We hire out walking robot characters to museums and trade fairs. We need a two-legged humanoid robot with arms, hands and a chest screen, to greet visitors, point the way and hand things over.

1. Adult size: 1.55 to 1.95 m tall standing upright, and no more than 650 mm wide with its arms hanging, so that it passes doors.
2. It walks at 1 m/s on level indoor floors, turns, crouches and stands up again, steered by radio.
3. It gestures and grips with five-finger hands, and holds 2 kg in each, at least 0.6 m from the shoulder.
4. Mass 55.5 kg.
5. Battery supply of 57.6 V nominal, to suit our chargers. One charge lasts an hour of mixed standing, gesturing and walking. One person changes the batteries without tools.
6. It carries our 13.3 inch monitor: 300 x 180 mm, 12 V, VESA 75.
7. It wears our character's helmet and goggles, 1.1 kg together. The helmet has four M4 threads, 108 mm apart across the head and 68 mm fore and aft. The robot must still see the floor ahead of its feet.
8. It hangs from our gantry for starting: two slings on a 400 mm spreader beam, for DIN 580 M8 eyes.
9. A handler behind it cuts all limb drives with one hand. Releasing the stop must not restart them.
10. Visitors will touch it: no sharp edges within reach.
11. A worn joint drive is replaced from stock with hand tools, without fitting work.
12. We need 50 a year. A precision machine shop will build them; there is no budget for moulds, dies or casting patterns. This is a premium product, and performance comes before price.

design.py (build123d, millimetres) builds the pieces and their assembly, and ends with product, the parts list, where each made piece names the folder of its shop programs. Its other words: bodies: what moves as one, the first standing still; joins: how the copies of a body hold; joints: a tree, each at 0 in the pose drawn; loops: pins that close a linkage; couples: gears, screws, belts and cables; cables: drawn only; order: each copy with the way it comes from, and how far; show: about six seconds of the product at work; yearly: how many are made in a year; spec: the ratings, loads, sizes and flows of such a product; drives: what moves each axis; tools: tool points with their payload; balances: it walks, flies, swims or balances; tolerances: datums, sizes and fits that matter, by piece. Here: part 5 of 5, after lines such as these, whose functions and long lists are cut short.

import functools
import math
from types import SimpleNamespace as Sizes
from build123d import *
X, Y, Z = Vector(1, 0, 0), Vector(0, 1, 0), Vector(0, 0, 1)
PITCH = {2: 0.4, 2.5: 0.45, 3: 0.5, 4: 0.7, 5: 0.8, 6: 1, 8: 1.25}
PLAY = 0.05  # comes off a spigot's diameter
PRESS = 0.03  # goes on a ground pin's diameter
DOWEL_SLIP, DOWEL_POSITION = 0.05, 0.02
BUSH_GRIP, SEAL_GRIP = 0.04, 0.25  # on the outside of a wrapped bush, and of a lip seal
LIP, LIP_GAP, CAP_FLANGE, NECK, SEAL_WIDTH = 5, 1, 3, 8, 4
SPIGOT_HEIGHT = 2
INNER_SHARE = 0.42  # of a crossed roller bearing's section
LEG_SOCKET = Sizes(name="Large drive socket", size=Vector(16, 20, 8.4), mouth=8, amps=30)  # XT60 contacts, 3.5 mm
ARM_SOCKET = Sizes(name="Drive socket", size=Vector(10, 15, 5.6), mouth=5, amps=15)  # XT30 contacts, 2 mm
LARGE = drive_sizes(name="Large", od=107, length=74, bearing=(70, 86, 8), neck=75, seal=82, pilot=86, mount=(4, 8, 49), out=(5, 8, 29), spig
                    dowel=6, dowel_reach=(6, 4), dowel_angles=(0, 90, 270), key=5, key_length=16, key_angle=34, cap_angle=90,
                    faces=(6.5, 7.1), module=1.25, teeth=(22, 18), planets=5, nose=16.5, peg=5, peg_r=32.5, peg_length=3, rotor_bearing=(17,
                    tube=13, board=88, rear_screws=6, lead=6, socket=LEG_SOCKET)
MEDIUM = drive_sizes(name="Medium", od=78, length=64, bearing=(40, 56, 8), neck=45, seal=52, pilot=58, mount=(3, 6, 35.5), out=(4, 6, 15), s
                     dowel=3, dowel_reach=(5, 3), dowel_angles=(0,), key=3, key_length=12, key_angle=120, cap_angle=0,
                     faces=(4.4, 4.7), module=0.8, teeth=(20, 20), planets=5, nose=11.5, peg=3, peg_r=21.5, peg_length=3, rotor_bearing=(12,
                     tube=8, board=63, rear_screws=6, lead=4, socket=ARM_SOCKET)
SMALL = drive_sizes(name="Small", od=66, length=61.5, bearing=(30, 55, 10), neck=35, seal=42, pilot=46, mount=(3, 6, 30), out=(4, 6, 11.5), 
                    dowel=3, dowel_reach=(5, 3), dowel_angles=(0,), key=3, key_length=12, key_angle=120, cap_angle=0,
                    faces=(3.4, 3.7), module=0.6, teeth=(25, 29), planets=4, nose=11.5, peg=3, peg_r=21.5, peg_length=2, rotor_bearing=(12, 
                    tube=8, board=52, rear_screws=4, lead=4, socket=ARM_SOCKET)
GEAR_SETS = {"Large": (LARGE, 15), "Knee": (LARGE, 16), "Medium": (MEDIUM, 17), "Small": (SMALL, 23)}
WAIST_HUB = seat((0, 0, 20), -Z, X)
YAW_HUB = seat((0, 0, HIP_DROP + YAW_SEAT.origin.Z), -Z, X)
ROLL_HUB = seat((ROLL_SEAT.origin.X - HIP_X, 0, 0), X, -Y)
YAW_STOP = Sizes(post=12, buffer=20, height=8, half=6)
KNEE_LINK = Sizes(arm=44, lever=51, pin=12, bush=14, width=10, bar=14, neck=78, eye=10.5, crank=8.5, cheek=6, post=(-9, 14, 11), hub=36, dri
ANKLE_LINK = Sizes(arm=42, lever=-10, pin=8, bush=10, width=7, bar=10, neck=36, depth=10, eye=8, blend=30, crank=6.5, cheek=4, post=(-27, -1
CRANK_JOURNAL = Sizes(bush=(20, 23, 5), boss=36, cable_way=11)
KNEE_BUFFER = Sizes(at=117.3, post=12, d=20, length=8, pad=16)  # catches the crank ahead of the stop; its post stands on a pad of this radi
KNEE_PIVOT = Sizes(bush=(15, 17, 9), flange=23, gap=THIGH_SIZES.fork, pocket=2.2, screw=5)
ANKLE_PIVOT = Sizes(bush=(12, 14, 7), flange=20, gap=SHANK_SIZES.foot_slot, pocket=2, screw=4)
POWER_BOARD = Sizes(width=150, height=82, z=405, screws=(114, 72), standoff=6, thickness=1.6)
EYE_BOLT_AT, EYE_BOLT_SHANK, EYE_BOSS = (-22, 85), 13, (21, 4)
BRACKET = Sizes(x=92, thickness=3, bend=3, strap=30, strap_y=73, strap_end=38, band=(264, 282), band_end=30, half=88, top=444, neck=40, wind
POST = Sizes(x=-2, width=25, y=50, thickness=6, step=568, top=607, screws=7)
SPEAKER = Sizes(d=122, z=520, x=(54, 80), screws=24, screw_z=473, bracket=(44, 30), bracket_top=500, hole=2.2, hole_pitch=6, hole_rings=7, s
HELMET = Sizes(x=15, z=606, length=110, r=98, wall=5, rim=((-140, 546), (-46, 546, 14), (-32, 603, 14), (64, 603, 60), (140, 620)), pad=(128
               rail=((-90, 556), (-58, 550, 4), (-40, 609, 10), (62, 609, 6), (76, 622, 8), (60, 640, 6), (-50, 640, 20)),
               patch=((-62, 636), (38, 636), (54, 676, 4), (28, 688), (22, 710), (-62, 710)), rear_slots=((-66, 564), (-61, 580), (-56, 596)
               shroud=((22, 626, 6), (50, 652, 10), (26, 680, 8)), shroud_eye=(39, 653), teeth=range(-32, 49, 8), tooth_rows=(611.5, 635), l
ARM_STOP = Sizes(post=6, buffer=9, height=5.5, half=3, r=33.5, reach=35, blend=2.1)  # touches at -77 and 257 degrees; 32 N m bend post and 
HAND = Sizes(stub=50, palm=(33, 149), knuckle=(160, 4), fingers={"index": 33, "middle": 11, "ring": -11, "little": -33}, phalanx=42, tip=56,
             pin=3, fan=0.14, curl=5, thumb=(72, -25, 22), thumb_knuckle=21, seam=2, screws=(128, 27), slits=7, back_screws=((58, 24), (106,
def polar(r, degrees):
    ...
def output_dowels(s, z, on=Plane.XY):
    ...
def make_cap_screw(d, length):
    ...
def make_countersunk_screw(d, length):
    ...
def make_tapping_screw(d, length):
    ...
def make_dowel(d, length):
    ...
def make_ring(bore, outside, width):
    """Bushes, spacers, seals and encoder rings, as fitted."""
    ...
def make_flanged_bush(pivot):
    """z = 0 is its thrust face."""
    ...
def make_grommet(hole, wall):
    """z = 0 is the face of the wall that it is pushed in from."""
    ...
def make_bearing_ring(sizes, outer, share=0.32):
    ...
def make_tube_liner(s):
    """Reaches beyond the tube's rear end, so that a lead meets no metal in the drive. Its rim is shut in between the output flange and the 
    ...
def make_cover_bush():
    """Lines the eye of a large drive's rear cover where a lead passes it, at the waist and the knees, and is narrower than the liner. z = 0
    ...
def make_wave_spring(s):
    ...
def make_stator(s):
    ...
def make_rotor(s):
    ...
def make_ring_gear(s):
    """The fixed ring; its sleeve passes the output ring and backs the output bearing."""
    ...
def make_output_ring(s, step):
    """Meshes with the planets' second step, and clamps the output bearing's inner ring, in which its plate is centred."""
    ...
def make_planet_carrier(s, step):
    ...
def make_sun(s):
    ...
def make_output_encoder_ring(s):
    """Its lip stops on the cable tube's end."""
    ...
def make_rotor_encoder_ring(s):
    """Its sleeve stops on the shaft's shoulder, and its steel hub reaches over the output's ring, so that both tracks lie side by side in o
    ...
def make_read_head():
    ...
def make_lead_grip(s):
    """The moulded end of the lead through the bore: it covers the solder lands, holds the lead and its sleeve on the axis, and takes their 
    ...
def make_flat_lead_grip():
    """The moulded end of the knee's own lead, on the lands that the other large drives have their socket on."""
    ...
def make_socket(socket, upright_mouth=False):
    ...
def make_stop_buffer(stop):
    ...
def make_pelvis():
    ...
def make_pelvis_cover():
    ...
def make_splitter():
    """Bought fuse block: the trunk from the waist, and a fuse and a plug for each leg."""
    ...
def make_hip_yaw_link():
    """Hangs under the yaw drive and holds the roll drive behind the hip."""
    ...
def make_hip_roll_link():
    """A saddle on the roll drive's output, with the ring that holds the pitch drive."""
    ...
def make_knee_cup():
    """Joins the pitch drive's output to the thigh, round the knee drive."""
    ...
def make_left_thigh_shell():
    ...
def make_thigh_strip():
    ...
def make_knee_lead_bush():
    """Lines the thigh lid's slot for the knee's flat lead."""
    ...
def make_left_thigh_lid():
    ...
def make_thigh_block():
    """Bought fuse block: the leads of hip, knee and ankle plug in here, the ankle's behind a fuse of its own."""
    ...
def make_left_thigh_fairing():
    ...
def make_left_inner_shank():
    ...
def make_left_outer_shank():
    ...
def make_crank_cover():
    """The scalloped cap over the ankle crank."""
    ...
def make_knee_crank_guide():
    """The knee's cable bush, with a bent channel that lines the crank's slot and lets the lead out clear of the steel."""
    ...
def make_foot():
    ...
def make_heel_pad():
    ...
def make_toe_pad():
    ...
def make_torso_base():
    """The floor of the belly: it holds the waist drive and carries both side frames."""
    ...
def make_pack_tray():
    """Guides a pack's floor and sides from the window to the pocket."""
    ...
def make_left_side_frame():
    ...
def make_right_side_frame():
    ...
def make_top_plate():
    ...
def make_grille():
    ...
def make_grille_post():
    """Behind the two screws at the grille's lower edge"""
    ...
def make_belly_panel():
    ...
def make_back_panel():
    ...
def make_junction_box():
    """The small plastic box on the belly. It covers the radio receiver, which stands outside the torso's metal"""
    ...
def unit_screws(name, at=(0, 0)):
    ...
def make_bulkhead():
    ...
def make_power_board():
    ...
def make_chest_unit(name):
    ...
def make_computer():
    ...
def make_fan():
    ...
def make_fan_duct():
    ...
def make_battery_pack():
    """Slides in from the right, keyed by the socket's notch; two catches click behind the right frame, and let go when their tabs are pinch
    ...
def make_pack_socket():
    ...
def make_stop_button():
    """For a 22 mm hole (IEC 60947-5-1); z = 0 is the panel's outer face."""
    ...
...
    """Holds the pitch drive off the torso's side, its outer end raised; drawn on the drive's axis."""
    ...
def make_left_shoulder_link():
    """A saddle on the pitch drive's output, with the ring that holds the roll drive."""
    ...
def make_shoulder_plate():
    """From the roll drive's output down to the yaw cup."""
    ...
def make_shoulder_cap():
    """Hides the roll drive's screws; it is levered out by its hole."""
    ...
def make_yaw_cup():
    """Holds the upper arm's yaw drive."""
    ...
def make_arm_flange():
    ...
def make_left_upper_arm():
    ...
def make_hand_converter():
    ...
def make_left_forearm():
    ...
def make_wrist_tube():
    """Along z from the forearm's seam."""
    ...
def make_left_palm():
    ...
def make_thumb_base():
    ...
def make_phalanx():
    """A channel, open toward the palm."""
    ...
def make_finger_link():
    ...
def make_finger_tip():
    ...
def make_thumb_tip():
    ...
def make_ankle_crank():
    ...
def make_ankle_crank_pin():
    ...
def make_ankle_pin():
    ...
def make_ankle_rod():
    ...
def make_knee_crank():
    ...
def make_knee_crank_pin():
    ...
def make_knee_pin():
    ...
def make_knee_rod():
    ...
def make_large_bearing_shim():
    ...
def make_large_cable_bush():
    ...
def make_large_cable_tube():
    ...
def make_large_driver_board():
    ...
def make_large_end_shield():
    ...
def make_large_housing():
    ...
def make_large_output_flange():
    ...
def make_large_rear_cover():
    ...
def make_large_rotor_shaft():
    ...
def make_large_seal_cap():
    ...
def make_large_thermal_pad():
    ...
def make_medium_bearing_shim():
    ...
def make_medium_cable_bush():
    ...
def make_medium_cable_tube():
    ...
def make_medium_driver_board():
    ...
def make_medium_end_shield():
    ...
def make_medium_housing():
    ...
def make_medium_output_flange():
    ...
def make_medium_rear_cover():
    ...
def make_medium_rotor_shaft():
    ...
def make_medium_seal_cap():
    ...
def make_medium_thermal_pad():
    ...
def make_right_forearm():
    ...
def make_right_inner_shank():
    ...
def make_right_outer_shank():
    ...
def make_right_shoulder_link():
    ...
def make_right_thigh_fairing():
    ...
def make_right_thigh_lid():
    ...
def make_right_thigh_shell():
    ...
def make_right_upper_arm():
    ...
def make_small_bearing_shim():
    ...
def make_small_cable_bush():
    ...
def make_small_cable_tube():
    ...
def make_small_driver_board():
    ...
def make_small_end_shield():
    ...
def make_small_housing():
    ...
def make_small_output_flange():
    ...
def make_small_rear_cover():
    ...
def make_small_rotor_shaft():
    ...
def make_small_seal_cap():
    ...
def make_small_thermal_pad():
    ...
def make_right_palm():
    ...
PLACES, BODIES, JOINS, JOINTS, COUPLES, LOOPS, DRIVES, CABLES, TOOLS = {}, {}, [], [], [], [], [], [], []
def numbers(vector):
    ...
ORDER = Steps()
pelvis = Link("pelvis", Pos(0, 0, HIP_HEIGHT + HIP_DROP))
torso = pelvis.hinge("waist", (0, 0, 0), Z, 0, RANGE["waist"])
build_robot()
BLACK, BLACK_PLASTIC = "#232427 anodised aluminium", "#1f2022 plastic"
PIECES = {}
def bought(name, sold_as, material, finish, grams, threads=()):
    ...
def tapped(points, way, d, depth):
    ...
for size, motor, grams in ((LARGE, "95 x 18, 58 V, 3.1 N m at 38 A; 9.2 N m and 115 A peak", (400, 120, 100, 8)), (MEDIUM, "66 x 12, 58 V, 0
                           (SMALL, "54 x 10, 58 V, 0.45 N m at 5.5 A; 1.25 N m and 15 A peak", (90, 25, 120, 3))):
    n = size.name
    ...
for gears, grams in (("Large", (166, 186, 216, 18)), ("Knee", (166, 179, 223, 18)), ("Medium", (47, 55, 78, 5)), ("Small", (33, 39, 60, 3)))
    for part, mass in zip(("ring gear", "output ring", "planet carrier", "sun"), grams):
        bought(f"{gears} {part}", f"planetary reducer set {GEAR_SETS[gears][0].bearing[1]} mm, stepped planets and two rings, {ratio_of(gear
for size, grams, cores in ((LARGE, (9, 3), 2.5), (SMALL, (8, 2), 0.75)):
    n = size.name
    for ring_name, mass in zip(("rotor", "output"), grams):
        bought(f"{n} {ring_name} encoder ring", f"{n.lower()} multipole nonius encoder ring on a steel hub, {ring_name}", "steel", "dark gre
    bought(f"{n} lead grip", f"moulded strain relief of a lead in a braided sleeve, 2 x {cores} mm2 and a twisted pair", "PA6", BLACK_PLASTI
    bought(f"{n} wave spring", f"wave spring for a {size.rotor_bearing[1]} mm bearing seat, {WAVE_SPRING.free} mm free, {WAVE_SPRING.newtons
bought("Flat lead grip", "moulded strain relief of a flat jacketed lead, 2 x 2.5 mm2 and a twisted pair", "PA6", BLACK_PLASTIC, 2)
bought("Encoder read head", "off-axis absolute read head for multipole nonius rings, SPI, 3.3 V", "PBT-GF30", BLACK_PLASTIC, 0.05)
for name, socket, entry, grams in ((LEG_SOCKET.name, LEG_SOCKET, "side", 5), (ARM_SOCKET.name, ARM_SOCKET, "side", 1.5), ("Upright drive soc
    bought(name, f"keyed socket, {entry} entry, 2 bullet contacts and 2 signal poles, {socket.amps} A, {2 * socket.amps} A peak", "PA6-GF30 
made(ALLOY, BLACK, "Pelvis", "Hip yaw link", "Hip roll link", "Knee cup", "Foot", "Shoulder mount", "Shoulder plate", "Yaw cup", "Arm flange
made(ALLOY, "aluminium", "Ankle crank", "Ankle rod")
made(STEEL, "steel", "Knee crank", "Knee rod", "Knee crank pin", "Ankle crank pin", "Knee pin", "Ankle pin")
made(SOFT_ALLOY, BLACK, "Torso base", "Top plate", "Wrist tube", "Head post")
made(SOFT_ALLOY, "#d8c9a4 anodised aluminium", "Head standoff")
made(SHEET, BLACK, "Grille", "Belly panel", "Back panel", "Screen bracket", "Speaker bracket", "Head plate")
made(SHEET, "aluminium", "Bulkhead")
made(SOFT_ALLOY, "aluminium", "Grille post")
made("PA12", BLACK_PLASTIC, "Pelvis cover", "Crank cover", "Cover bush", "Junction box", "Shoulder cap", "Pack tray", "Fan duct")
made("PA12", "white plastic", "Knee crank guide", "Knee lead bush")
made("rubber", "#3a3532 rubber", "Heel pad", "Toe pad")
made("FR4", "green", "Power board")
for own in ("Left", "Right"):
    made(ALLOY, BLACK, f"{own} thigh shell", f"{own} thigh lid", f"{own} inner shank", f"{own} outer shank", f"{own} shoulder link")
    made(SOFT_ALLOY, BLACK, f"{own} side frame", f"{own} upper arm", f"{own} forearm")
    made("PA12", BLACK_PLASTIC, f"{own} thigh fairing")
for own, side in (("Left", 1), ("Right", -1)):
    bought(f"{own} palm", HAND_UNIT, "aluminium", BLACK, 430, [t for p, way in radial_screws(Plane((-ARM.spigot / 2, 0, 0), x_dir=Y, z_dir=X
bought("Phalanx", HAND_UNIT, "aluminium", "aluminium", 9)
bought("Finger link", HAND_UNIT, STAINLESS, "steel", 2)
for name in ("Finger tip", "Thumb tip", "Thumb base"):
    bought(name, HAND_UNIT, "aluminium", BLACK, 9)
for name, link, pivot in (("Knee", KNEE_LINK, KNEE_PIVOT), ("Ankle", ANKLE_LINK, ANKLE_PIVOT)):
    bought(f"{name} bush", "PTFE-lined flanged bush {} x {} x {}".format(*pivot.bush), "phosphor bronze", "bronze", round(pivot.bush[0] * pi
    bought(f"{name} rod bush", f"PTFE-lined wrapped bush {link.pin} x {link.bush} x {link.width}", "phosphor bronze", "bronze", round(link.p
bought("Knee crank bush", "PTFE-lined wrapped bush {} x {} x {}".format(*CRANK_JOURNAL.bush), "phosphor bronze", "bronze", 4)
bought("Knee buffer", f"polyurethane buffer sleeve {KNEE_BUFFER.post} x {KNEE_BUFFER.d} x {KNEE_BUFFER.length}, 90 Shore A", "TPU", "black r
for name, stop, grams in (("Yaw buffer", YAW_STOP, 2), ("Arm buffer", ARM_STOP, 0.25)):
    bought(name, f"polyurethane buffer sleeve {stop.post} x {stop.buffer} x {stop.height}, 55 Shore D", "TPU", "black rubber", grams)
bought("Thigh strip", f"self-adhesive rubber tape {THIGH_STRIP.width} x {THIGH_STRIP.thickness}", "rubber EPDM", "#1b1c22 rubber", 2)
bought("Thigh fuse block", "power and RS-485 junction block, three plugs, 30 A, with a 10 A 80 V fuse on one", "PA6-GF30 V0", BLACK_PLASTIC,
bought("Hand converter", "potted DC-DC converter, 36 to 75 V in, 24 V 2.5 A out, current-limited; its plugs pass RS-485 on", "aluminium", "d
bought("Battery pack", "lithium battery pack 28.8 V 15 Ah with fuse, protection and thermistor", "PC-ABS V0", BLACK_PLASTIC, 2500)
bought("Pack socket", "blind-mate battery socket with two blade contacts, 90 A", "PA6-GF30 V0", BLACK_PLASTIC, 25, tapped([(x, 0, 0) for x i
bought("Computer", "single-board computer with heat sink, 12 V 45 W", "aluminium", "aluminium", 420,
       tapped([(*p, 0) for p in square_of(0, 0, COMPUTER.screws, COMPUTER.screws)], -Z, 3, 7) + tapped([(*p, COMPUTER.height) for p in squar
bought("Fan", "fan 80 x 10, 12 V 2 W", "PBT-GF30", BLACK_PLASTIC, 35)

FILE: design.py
for name, sold_as, grams in (("Contactor", "DC contactor 72 V 100 A with mirror contact, coil 12 V", 110), ("Inertial unit", "inertial sensor unit 5 V", 15), ("Radio receiver", "radio receiver 2.4 GHz 5 V", 12),
                             ("Bus adapter", "USB adapter with four RS-485 ports, a watchdog contact and a relay contact, 5 V", 30)):
    bought(name, sold_as, "PBT-GF30 V0", "dark grey plastic", grams, tapped([(*p, 0) for p in unit_screws(name)], -Z, 3, 7))
bought("Brake resistor", "braking resistor in an aluminium case, 3.3 ohm 100 W, 2.5 kJ a pulse", "aluminium", "aluminium", 100, tapped([(*p, 0) for p in unit_screws("Brake resistor")], -Z, 3, 7))
bought("Spacer", "spacer 3.2 x 6 x 6", "PA6", "white plastic", 0.2)
bought("Splitter", "power and RS-485 junction block, three plugs, 90 A, with two 30 A 80 V fuses", "PA6-GF30 V0", BLACK_PLASTIC, 40)
STOP_THREAD = {"d": 22, "pitch": 1, "from": [0, 0, 0]}
bought("Stop button", "emergency stop button 22 mm, two break contacts", "PA6", "#c0281e plastic", 35, [{**STOP_THREAD, "male": True, "to": [0, 0, -30]}])
bought("Reset button", "push button 22 mm, one make contact", "PA6", "#2456a8 plastic", 20, [{**STOP_THREAD, "male": True, "to": [0, 0, -30]}])
bought("Stop button nut", "ring nut M22 x 1", "PA6", BLACK_PLASTIC, 2, [{**STOP_THREAD, "male": False, "to": [0, 0, 5]}])
bought("Eye bolt", "eye bolt DIN 580 M8", "steel C45", "blackened steel", 50, [{"male": True, "d": 8, "pitch": PITCH[8], "from": [0, 0, 0], "to": [0, 0, -EYE_BOLT_SHANK]}])
bought("Screen", "13.3 inch monitor, 12 V 8 W, VESA 75", "PC-ABS", BLACK_PLASTIC, 520, tapped(vesa_screws(BRACKET.x + BRACKET.thickness), -X, 4, 9))
bought("Screen panel", "13.3 inch monitor, 12 V 8 W, VESA 75", "glass", "#2f7d62 plastic", 130)
bought("Orange plug", "XT90 plug and socket", "PA6", "#e8741c plastic", 15)
bought("Depth camera", "stereo depth camera on a tilting foot, USB 5 V 2 W", "aluminium", "dark grey paint", 72, tapped(camera_screws(POST.top), Z, 3, 6))
bought("Head computer", "mini computer, 12 V 15 W", "aluminium", "dark grey paint", 380,
       [t for side in (1, -1) for t in tapped(head_computer_screws(side * (POST.y - POST.thickness / 2)), Y * side, 3, 6)])
bought("Speakerphone", "round speakerphone, USB 5 V 3 W", "ABS", "#2c2d30 plastic", 200, tapped(speaker_screws(SPEAKER.x[0]), -X, 3, 6))
bought("Helmet", "high-cut helmet with rails and shroud", "ABS", "#26272a plastic", 560, tapped(helmet_screws(PLATE_TOP), -Z, 4, 10) + tapped(shroud_screws(HELMET.pad[0]), X, 4, 8))
bought("Goggle mount", "helmet mount for goggles", "aluminium", BLACK, 130)
bought("Goggles", "four-tube goggles", "ABS", BLACK_PLASTIC, 400, tapped(GOGGLE_SCREWS, Z, 3, 8))
bought("Goggle lens", "four-tube goggles", "glass", "#5d6a8c plastic", 3)
BRIGHT_SCREWS = ("Countersunk screw M5x16", "Countersunk screw M4x10", "Countersunk screw M3x16")  # at knee, ankle, shoulder and elbow
for name in PLACES:
    kind, _, size = name.rpartition(" ")
    standard = {"Cap screw": "ISO4762", "Countersunk screw": "ISO10642", "Tapping screw": "TAPPING", "Dowel": "ISO2338"}.get(kind)
    if standard:
        PIECES[name] = {"bought": f"{standard} {size}", "finish": "steel" if kind == "Dowel" or name in BRIGHT_SCREWS else "blackened steel"}
    elif kind == "Grommet":
        bought(name, "grommet for a {} mm hole in a {} mm wall".format(*size.split("x")), "rubber EPDM", "black rubber", 1)
    elif name.startswith("Bearing"):
        PIECES[name] = {"bought": f"BEARING {name.split()[1]}"}


def copies(name, piece):
    return [place * piece for place in PLACES[name]]


if __name__ == "__main__":
    assembly = Compound(children=[
        *copies("Ankle crank", make_ankle_crank()),  # Ankle crank
        *copies("Ankle crank pin", make_ankle_crank_pin()),  # Ankle crank pin
        *copies("Ankle pin", make_ankle_pin()),  # Ankle pin
        *copies("Ankle rod", make_ankle_rod()),  # Ankle rod
        *copies("Arm flange", make_arm_flange()),  # Arm flange
        *copies("Back panel", make_back_panel()),  # Back panel
        *copies("Belly panel", make_belly_panel()),  # Belly panel
        *copies("Bulkhead", make_bulkhead()),  # Bulkhead
        *copies("Cover bush", make_cover_bush()),  # Cover bush
        *copies("Crank cover", make_crank_cover()),  # Crank cover

        *copies("Fan duct", make_fan_duct()),  # Fan duct
        *copies("Foot", make_foot()),  # Foot
        *copies("Grille", make_grille()),  # Grille
        *copies("Grille post", make_grille_post()),  # Grille post
        *copies("Head plate", make_head_plate()),  # Head plate
        *copies("Head post", make_head_post()),  # Head post
        *copies("Head standoff", make_head_standoff()),  # Head standoff
        *copies("Heel pad", make_heel_pad()),  # Heel pad
        *copies("Hip roll link", make_hip_roll_link()),  # Hip roll link
        *copies("Hip yaw link", make_hip_yaw_link()),  # Hip yaw link
        *copies("Junction box", make_junction_box()),  # Junction box
        *copies("Knee crank", make_knee_crank()),  # Knee crank
        *copies("Knee crank guide", make_knee_crank_guide()),  # Knee crank guide
        *copies("Knee crank pin", make_knee_crank_pin()),  # Knee crank pin
        *copies("Knee cup", make_knee_cup()),  # Knee cup
        *copies("Knee lead bush", make_knee_lead_bush()),  # Knee lead bush
        *copies("Knee pin", make_knee_pin()),  # Knee pin
        *copies("Knee rod", make_knee_rod()),  # Knee rod
        *copies("Large bearing shim", make_large_bearing_shim()),  # Large bearing shim
        *copies("Large cable bush", make_large_cable_bush()),  # Large cable bush
        *copies("Large cable tube", make_large_cable_tube()),  # Large cable tube
        *copies("Large driver board", make_large_driver_board()),  # Large driver board
        *copies("Large end shield", make_large_end_shield()),  # Large end shield
        *copies("Large housing", make_large_housing()),  # Large housing
        *copies("Large output flange", make_large_output_flange()),  # Large output flange
        *copies("Large rear cover", make_large_rear_cover()),  # Large rear cover
        *copies("Large rotor shaft", make_large_rotor_shaft()),  # Large rotor shaft
        *copies("Large seal cap", make_large_seal_cap()),  # Large seal cap
        *copies("Large thermal pad", make_large_thermal_pad()),  # Large thermal pad
        *copies("Left forearm", make_left_forearm()),  # Left forearm
        *copies("Left inner shank", make_left_inner_shank()),  # Left inner shank
        *copies("Left outer shank", make_left_outer_shank()),  # Left outer shank
        *copies("Left shoulder link", make_left_shoulder_link()),  # Left shoulder link
        *copies("Left side frame", make_left_side_frame()),  # Left side frame
        *copies("Left thigh fairing", make_left_thigh_fairing()),  # Left thigh fairing
        *copies("Left thigh lid", make_left_thigh_lid()),  # Left thigh lid
        *copies("Left thigh shell", make_left_thigh_shell()),  # Left thigh shell
        *copies("Left upper arm", make_left_upper_arm()),  # Left upper arm
        *copies("Medium bearing shim", make_medium_bearing_shim()),  # Medium bearing shim
        *copies("Medium cable bush", make_medium_cable_bush()),  # Medium cable bush
        *copies("Medium cable tube", make_medium_cable_tube()),  # Medium cable tube
        *copies("Medium driver board", make_medium_driver_board()),  # Medium driver board
        *copies("Medium end shield", make_medium_end_shield()),  # Medium end shield
        *copies("Medium housing", make_medium_housing()),  # Medium housing
        *copies("Medium output flange", make_medium_output_flange()),  # Medium output flange
        *copies("Medium rear cover", make_medium_rear_cover()),  # Medium rear cover
        *copies("Medium rotor shaft", make_medium_rotor_shaft()),  # Medium rotor shaft
        *copies("Medium seal cap", make_medium_seal_cap()),  # Medium seal cap
        *copies("Medium thermal pad", make_medium_thermal_pad()),  # Medium thermal pad
        *copies("Pack tray", make_pack_tray()),  # Pack tray
        *copies("Pelvis", make_pelvis()),  # Pelvis
        *copies("Pelvis cover", make_pelvis_cover()),  # Pelvis cover
        *copies("Power board", make_power_board()),  # Power board
        *copies("Right forearm", make_right_forearm()),  # Right forearm
        *copies("Right inner shank", make_right_inner_shank()),  # Right inner shank
        *copies("Right outer shank", make_right_outer_shank()),  # Right outer shank
        *copies("Right shoulder link", make_right_shoulder_link()),  # Right shoulder link
        *copies("Right side frame", make_right_side_frame()),  # Right side frame
        *copies("Right thigh fairing", make_right_thigh_fairing()),  # Right thigh fairing
        *copies("Right thigh lid", make_right_thigh_lid()),  # Right thigh lid
        *copies("Right thigh shell", make_right_thigh_shell()),  # Right thigh shell
        *copies("Right upper arm", make_right_upper_arm()),  # Right upper arm
        *copies("Screen bracket", make_screen_bracket()),  # Screen bracket
        *copies("Shoulder cap", make_shoulder_cap()),  # Shoulder cap
        *copies("Shoulder mount", make_shoulder_mount()),  # Shoulder mount
        *copies("Shoulder plate", make_shoulder_plate()),  # Shoulder plate
        *copies("Small bearing shim", make_small_bearing_shim()),  # Small bearing shim
        *copies("Small cable bush", make_small_cable_bush()),  # Small cable bush
        *copies("Small cable tube", make_small_cable_tube()),  # Small cable tube
        *copies("Small driver board", make_small_driver_board()),  # Small driver board
        *copies("Small end shield", make_small_end_shield()),  # Small end shield
        *copies("Small housing", make_small_housing()),  # Small housing
        *copies("Small output flange", make_small_output_flange()),  # Small output flange
        *copies("Small rear cover", make_small_rear_cover()),  # Small rear cover
        *copies("Small rotor shaft", make_small_rotor_shaft()),  # Small rotor shaft
        *copies("Small seal cap", make_small_seal_cap()),  # Small seal cap
        *copies("Small thermal pad", make_small_thermal_pad()),  # Small thermal pad
        *copies("Speaker bracket", make_speaker_bracket()),  # Speaker bracket
        *copies("Toe pad", make_toe_pad()),  # Toe pad
        *copies("Top plate", make_top_plate()),  # Top plate
        *copies("Torso base", make_torso_base()),  # Torso base
        *copies("Wrist tube", make_wrist_tube()),  # Wrist tube
        *copies("Yaw cup", make_yaw_cup()),  # Yaw cup
        *copies("Ankle bush", make_flanged_bush(ANKLE_PIVOT)),  # Ankle bush
        *copies("Ankle rod bush", make_ring(ANKLE_LINK.pin + PRESS + PLAY, ANKLE_LINK.bush + BUSH_GRIP, ANKLE_LINK.width)),  # Ankle rod bush
        *copies("Arm buffer", make_stop_buffer(ARM_STOP)),  # Arm buffer
        *copies("Battery pack", make_battery_pack()),  # Battery pack
        *copies("Bearing 6801 inner ring", make_bearing_ring(SMALL.rotor_bearing, False)),  # Bearing 6801 inner ring
        *copies("Bearing 6801 outer ring", make_bearing_ring(SMALL.rotor_bearing, True)),  # Bearing 6801 outer ring
        *copies("Bearing 6803 inner ring", make_bearing_ring(LARGE.rotor_bearing, False)),  # Bearing 6803 inner ring
        *copies("Bearing 6803 outer ring", make_bearing_ring(LARGE.rotor_bearing, True)),  # Bearing 6803 outer ring
        *copies("Brake resistor", make_chest_unit("Brake resistor")),  # Brake resistor
        *copies("Bus adapter", make_chest_unit("Bus adapter")),  # Bus adapter
        *copies("Computer", make_computer()),  # Computer
        *copies("Contactor", make_chest_unit("Contactor")),  # Contactor
        *copies("Depth camera", make_depth_camera()),  # Depth camera
        *copies("Drive socket", make_socket(ARM_SOCKET)),  # Drive socket
        *copies("Encoder read head", make_read_head()),  # Encoder read head
        *copies("Eye bolt", make_eye_bolt()),  # Eye bolt
        *copies("Fan", make_fan()),  # Fan
        *copies("Finger link", make_finger_link()),  # Finger link
        *copies("Finger tip", make_finger_tip()),  # Finger tip
        *copies("Flat lead grip", make_flat_lead_grip()),  # Flat lead grip
        *copies("Goggle lens", make_goggle_lens()),  # Goggle lens
        *copies("Goggle mount", make_goggle_mount()),  # Goggle mount
        *copies("Goggles", make_goggles()),  # Goggles
        *copies("Grommet 10x2", make_grommet(10, 2)),  # Grommet 10x2
        *copies("Grommet 10x3", make_grommet(10, 3)),  # Grommet 10x3
        *copies("Grommet 10x5", make_grommet(10, 5)),  # Grommet 10x5
        *copies("Grommet 12x4", make_grommet(12, 4)),  # Grommet 12x4
        *copies("Grommet 20x3", make_grommet(20, 3)),  # Grommet 20x3
        *copies("Grommet 20x6", make_grommet(20, 6)),  # Grommet 20x6
        *copies("Hand converter", make_hand_converter()),  # Hand converter
        *copies("Head computer", make_head_computer()),  # Head computer
        *copies("Helmet", make_helmet()),  # Helmet
        *copies("Inertial unit", make_chest_unit("Inertial unit")),  # Inertial unit
        *copies("Knee buffer", make_ring(KNEE_BUFFER.post + PLAY, KNEE_BUFFER.d, KNEE_BUFFER.length)),  # Knee buffer
        *copies("Knee bush", make_flanged_bush(KNEE_PIVOT)),  # Knee bush
        *copies("Knee crank bush", make_ring(CRANK_JOURNAL.bush[0], CRANK_JOURNAL.bush[1] + BUSH_GRIP, CRANK_JOURNAL.bush[2])),  # Knee crank bush
        *copies("Knee output ring", make_output_ring(*GEAR_SETS["Knee"])),  # Knee output ring
        *copies("Knee planet carrier", make_planet_carrier(*GEAR_SETS["Knee"])),  # Knee planet carrier
        *copies("Knee ring gear", make_ring_gear(LARGE)),  # Knee ring gear
        *copies("Knee rod bush", make_ring(KNEE_LINK.pin + PRESS + PLAY, KNEE_LINK.bush + BUSH_GRIP, KNEE_LINK.width)),  # Knee rod bush
        *copies("Knee sun", make_sun(LARGE)),  # Knee sun
        *copies("Large drive socket", make_socket(LEG_SOCKET)),  # Large drive socket
        *copies("Large lead grip", make_lead_grip(LARGE)),  # Large lead grip
        *copies("Large lip seal", make_ring(LARGE.neck, LARGE.seal + SEAL_GRIP, SEAL_WIDTH)),  # Large lip seal
        *copies("Large output bearing inner ring", make_bearing_ring(LARGE.bearing, False, INNER_SHARE)),  # Large output bearing inner ring
        *copies("Large output bearing outer ring", make_bearing_ring(LARGE.bearing, True, INNER_SHARE)),  # Large output bearing outer ring
        *copies("Large output encoder ring", make_output_encoder_ring(LARGE)),  # Large output encoder ring
        *copies("Large output ring", make_output_ring(*GEAR_SETS["Large"])),  # Large output ring
        *copies("Large planet carrier", make_planet_carrier(*GEAR_SETS["Large"])),  # Large planet carrier
        *copies("Large ring gear", make_ring_gear(LARGE)),  # Large ring gear
        *copies("Large rotor", make_rotor(LARGE)),  # Large rotor
        *copies("Large rotor encoder ring", make_rotor_encoder_ring(LARGE)),  # Large rotor encoder ring
        *copies("Large stator", make_stator(LARGE)),  # Large stator
        *copies("Large sun", make_sun(LARGE)),  # Large sun
        *copies("Large tube liner", make_tube_liner(LARGE)),  # Large tube liner
        *copies("Large wave spring", make_wave_spring(LARGE)),  # Large wave spring
        *copies("Left palm", make_left_palm()),  # Left palm
        *copies("Medium lip seal", make_ring(MEDIUM.neck, MEDIUM.seal + SEAL_GRIP, SEAL_WIDTH)),  # Medium lip seal
        *copies("Medium output bearing inner ring", make_bearing_ring(MEDIUM.bearing, False, INNER_SHARE)),  # Medium output bearing inner ring
        *copies("Medium output bearing outer ring", make_bearing_ring(MEDIUM.bearing, True, INNER_SHARE)),  # Medium output bearing outer ring
        *copies("Medium output ring", make_output_ring(*GEAR_SETS["Medium"])),  # Medium output ring
        *copies("Medium planet carrier", make_planet_carrier(*GEAR_SETS["Medium"])),  # Medium planet carrier
        *copies("Medium ring gear", make_ring_gear(MEDIUM)),  # Medium ring gear
        *copies("Medium rotor", make_rotor(MEDIUM)),  # Medium rotor
        *copies("Medium stator", make_stator(MEDIUM)),  # Medium stator
        *copies("Medium sun", make_sun(MEDIUM)),  # Medium sun
        *copies("Medium tube liner", make_tube_liner(MEDIUM)),  # Medium tube liner
        *copies("Orange plug", make_orange_plug()),  # Orange plug
        *copies("Pack socket", make_pack_socket()),  # Pack socket
        *copies("Phalanx", make_phalanx()),  # Phalanx
        *copies("Radio receiver", make_chest_unit("Radio receiver")),  # Radio receiver
        *copies("Reset button", make_reset_button()),  # Reset button
        *copies("Right palm", make_right_palm()),  # Right palm
        *copies("Screen", make_screen()),  # Screen
        *copies("Screen panel", make_screen_panel()),  # Screen panel
        *copies("Small lead grip", make_lead_grip(SMALL)),  # Small lead grip
        *copies("Small lip seal", make_ring(SMALL.neck, SMALL.seal + SEAL_GRIP, SEAL_WIDTH)),  # Small lip seal
        *copies("Small output bearing inner ring", make_bearing_ring(SMALL.bearing, False, INNER_SHARE)),  # Small output bearing inner ring
        *copies("Small output bearing outer ring", make_bearing_ring(SMALL.bearing, True, INNER_SHARE)),  # Small output bearing outer ring
        *copies("Small output encoder ring", make_output_encoder_ring(SMALL)),  # Small output encoder ring
        *copies("Small output ring", make_output_ring(*GEAR_SETS["Small"])),  # Small output ring
        *copies("Small planet carrier", make_planet_carrier(*GEAR_SETS["Small"])),  # Small planet carrier
        *copies("Small ring gear", make_ring_gear(SMALL)),  # Small ring gear
        *copies("Small rotor", make_rotor(SMALL)),  # Small rotor
        *copies("Small rotor encoder ring", make_rotor_encoder_ring(SMALL)),  # Small rotor encoder ring
        *copies("Small stator", make_stator(SMALL)),  # Small stator
        *copies("Small sun", make_sun(SMALL)),  # Small sun
        *copies("Small tube liner", make_tube_liner(SMALL)),  # Small tube liner
        *copies("Small wave spring", make_wave_spring(SMALL)),  # Small wave spring
        *copies("Spacer", make_ring(3.2, 6, POWER_BOARD.standoff)),  # Spacer
        *copies("Speakerphone", make_speakerphone()),  # Speakerphone
        *copies("Splitter", make_splitter()),  # Splitter
        *copies("Stop button", make_stop_button()),  # Stop button
        *copies("Stop button nut", make_stop_button_nut()),  # Stop button nut
        *copies("Thigh fuse block", make_thigh_block()),  # Thigh fuse block
        *copies("Thigh strip", make_thigh_strip()),  # Thigh strip
        *copies("Thumb base", make_thumb_base()),  # Thumb base
        *copies("Thumb tip", make_thumb_tip()),  # Thumb tip
        *copies("Upright drive socket", make_socket(ARM_SOCKET, upright_mouth=True)),  # Upright drive socket
        *copies("Yaw buffer", make_stop_buffer(YAW_STOP)),  # Yaw buffer
        *copies("Cap screw M2.5x4", make_cap_screw(2.5, 4)),  # Cap screw M2.5x4
        *copies("Cap screw M2.5x5", make_cap_screw(2.5, 5)),  # Cap screw M2.5x5
        *copies("Cap screw M2.5x16", make_cap_screw(2.5, 16)),  # Cap screw M2.5x16
        *copies("Cap screw M3x6", make_cap_screw(3, 6)),  # Cap screw M3x6
        *copies("Cap screw M3x8", make_cap_screw(3, 8)),  # Cap screw M3x8
        *copies("Cap screw M3x10", make_cap_screw(3, 10)),  # Cap screw M3x10
        *copies("Cap screw M3x12", make_cap_screw(3, 12)),  # Cap screw M3x12
        *copies("Cap screw M3x16", make_cap_screw(3, 16)),  # Cap screw M3x16
        *copies("Cap screw M3x50", make_cap_screw(3, 50)),  # Cap screw M3x50
        *copies("Cap screw M4x10", make_cap_screw(4, 10)),  # Cap screw M4x10
        *copies("Cap screw M4x12", make_cap_screw(4, 12)),  # Cap screw M4x12
        *copies("Cap screw M5x16", make_cap_screw(5, 16)),  # Cap screw M5x16
        *copies("Cap screw M5x18", make_cap_screw(5, 18)),  # Cap screw M5x18
        *copies("Cap screw M5x40", make_cap_screw(5, 40)),  # Cap screw M5x40
        *copies("Countersunk screw M2x6", make_countersunk_screw(2, 6)),  # Countersunk screw M2x6
        *copies("Countersunk screw M2.5x8", make_countersunk_screw(2.5, 8)),  # Countersunk screw M2.5x8
        *copies("Countersunk screw M3x8", make_countersunk_screw(3, 8)),  # Countersunk screw M3x8
        *copies("Countersunk screw M3x10", make_countersunk_screw(3, 10)),  # Countersunk screw M3x10
        *copies("Countersunk screw M3x16", make_countersunk_screw(3, 16)),  # Countersunk screw M3x16
        *copies("Countersunk screw M4x8", make_countersunk_screw(4, 8)),  # Countersunk screw M4x8
        *copies("Countersunk screw M4x10", make_countersunk_screw(4, 10)),  # Countersunk screw M4x10
        *copies("Countersunk screw M4x12", make_countersunk_screw(4, 12)),  # Countersunk screw M4x12
        *copies("Countersunk screw M4x16", make_countersunk_screw(4, 16)),  # Countersunk screw M4x16
        *copies("Countersunk screw M5x10", make_countersunk_screw(5, 10)),  # Countersunk screw M5x10
        *copies("Countersunk screw M5x12", make_countersunk_screw(5, 12)),  # Countersunk screw M5x12
        *copies("Countersunk screw M5x16", make_countersunk_screw(5, 16)),  # Countersunk screw M5x16
        *copies("Dowel 2x4", make_dowel(2, 4)),  # Dowel 2x4
        *copies("Dowel 3x8", make_dowel(3, 8)),  # Dowel 3x8
        *copies("Dowel 3x12", make_dowel(3, 12)),  # Dowel 3x12
        *copies("Dowel 4x8", make_dowel(4, 8)),  # Dowel 4x8
        *copies("Dowel 5x16", make_dowel(5, 16)),  # Dowel 5x16
        *copies("Dowel 6x10", make_dowel(6, 10)),  # Dowel 6x10
        *copies("Dowel 8x16", make_dowel(8, 16)),  # Dowel 8x16
        *copies("Dowel 12x24", make_dowel(12, 24)),  # Dowel 12x24
        *copies("Tapping screw 2.9x9.5", make_tapping_screw(2.9, 9.5)),  # Tapping screw 2.9x9.5
    ])


def pose(hand, **angles):
    return {f"{hand} {axis.replace('_', ' ')}": angle for axis, angle in angles.items()}


def grip(hand, angle):
    return {**{f"{hand} {finger} finger": angle for finger in HAND.fingers}, f"{hand} thumb": angle / 3}


def dowel_tolerances(on=Plane.XY, side=1):
    """The dowel holes at a large output, from the face that seats and its register. side: 1 in the link, -1 in the flange."""
    datums = ((*polar(LARGE.spigot / 2 + 4, 90), 0), (*polar(LARGE.spigot / 2, 90), SPIGOT_HEIGHT / 2))
    return {"general": "ISO 2768-mK", "datums": [numbers(on.from_local_coords(p)) for p in datums],
            "features": [{"at": numbers(p), "size": "H7", "position": DOWEL_POSITION} for p in output_dowels(LARGE, 2 * side, on)]}


product = {
    "name": "Humanoid robot with chest screen",
    "yearly": 50,
    "pieces": PIECES,
    "bodies": BODIES,
    "joins": JOINS,  # every screw in metal is locked with medium-strength threadlocker, which is not listed
    "joints": JOINTS,
    "loops": LOOPS,
    "couples": COUPLES,
    "drives": DRIVES,
    "tools": TOOLS,
    "balances": True,
    "tolerances": {"Large output flange": dowel_tolerances(side=-1), "Pelvis": dowel_tolerances(WAIST_HUB), "Hip yaw link": dowel_tolerances(YAW_HUB),
                   "Hip roll link": dowel_tolerances(ROLL_HUB), "Knee cup": dowel_tolerances(), "Knee crank": dowel_tolerances()},
    # Rails. Pack bus: two packs in series, 57.6 V (67.2 V full), 90 A peak, through the contactor to the power board.
    # Stop: the button's two contacts cut both ends of the contactor's coil and of a latching relay, and with them all drives; the hands' screws keep their grip.
    #   The bus adapter's watchdog contact lies in series with the button, so a trip drops relay, precharge and contactor alike, and they stay off.
    #   Only the reset button, through the contactor's mirror contact, sets the relay again. That charges the bus through a 22 ohm PTC, and the adapter's relay
    #   contact closes the contactor once the drives report their voltage. The drives have no brakes.
    # Braking: a chopper on the power board, fed by the bus itself on the drives' side of the contactor, switches the 3.3 ohm resistor on at 71.4 V and off at 69.5 V.
    #   It takes 1.5 kW; the whole robot sinking to the floor returns 0.6 kJ at most.
    # Legs: 60 A fuse -> 8 mm trunk (2 x 6 mm2) straight through the waist's bore -> splitter, a 30 A fuse a leg -> 6 mm chain (2 x 2.5 mm2; sockets and boards
    #   30 A): hip yaw, roll, pitch -> thigh fuse block -> the knee's flat lead (3 x 10, 2 x 2.5 mm2), and behind a 10 A fuse the ankle's 4 mm lead (2 x 0.75 mm2).
    #   The controller holds each leg to 45 A peak; the inverters turn that into the motors' higher phase currents.
    # Waist: 20 A fuse -> a 5 mm lead of its own.
    # Arms: a 10 A fuse each, which breaks 1000 A -> chain (2 x 0.75 mm2, sockets 15 A): shoulder pitch, roll, yaw, elbow -> converter in the forearm -> 24 V 2 A to the hand.
    # Data: upper computer -> USB -> bus adapter -> power board -> an RS-485 pair in each limb's chain; the waist shares the right arm's.
    #   Each motor's three phases reach its own driver board through the end shield, and each encoder ring has its read head on that board.
    # Leads through joints lie in a braided sleeve and a lined bore, gripped on the axis at the board; their contacts are clicked into the plug after threading.
    # 12 V, two rails of 7 A fed ahead of the contactor through a fuse that breaks 1000 A, with a fuse and a lead for each outlet:
    #   upper computer, its fan and the stop circuit; lower computer, its fan, head computer and screen.
    # 5 V over USB from the computers: bus adapter, inertial unit, radio receiver, depth camera, speakerphone.
    "cables": CABLES,
    "order": ORDER,
    "show": [
        {"move": {**pose("right", elbow=-55, shoulder_roll=12), **pose("left", elbow=-45, shoulder_roll=10)}, "seconds": 0.6},
        {"move": {**pose("right", hip_pitch=-34, knee=48, ankle=-10, hip_roll=4, shoulder_pitch=16), **pose("left", shoulder_pitch=-24), "waist": -8}, "seconds": 0.6},
        {"move": {**pose("right", hip_pitch=0, knee=0, ankle=0, hip_roll=0, shoulder_pitch=0), **pose("left", shoulder_pitch=0), "waist": 0}, "seconds": 0.5},
        {"move": {**pose("left", hip_pitch=-38, knee=52, ankle=-10, hip_roll=5, hip_yaw=12, shoulder_pitch=16), **pose("right", shoulder_pitch=-24), "waist": 8}, "seconds": 0.6},
        {"move": {**pose("left", hip_pitch=0, knee=0, ankle=0, hip_roll=0, hip_yaw=0, shoulder_pitch=0, shoulder_roll=24), **pose("right", shoulder_roll=36), "waist": 0}, "seconds": 0.5},
        {"move": {**pose("right", hip_pitch=-25, knee=35, hip_yaw=15, hip_roll=8, shoulder_pitch=-95, shoulder_roll=48), "waist": -25}, "seconds": 0.9},
        {"move": {**pose("right", hip_pitch=0, knee=0, hip_yaw=0, hip_roll=0, shoulder_yaw=40, thumb_swing=55), **pose("left", shoulder_pitch=-50, elbow=30, shoulder_yaw=15, thumb_swing=40)}, "seconds": 0.7},
        {"move": {**pose("right", shoulder_yaw=-5), **pose("left", thumb_swing=0), **grip("left", 45), "waist": 15}, "seconds": 0.7},
        {"move": {**pose("right", shoulder_pitch=0, shoulder_yaw=0, thumb_swing=0), **pose("left", shoulder_pitch=0, shoulder_yaw=0, elbow=0), **grip("left", 0), **grip("right", 45), "waist": 0}, "seconds": 0.8},
        {"move": {**pose("right", shoulder_roll=0, elbow=0), **pose("left", shoulder_roll=0), **grip("right", 0)}, "seconds": 0.6},
    ],
    "spec": {"grams": 55500, "volts": 57.6, "mates": [["Screen bracket-1", "VESA 75"]]},
}
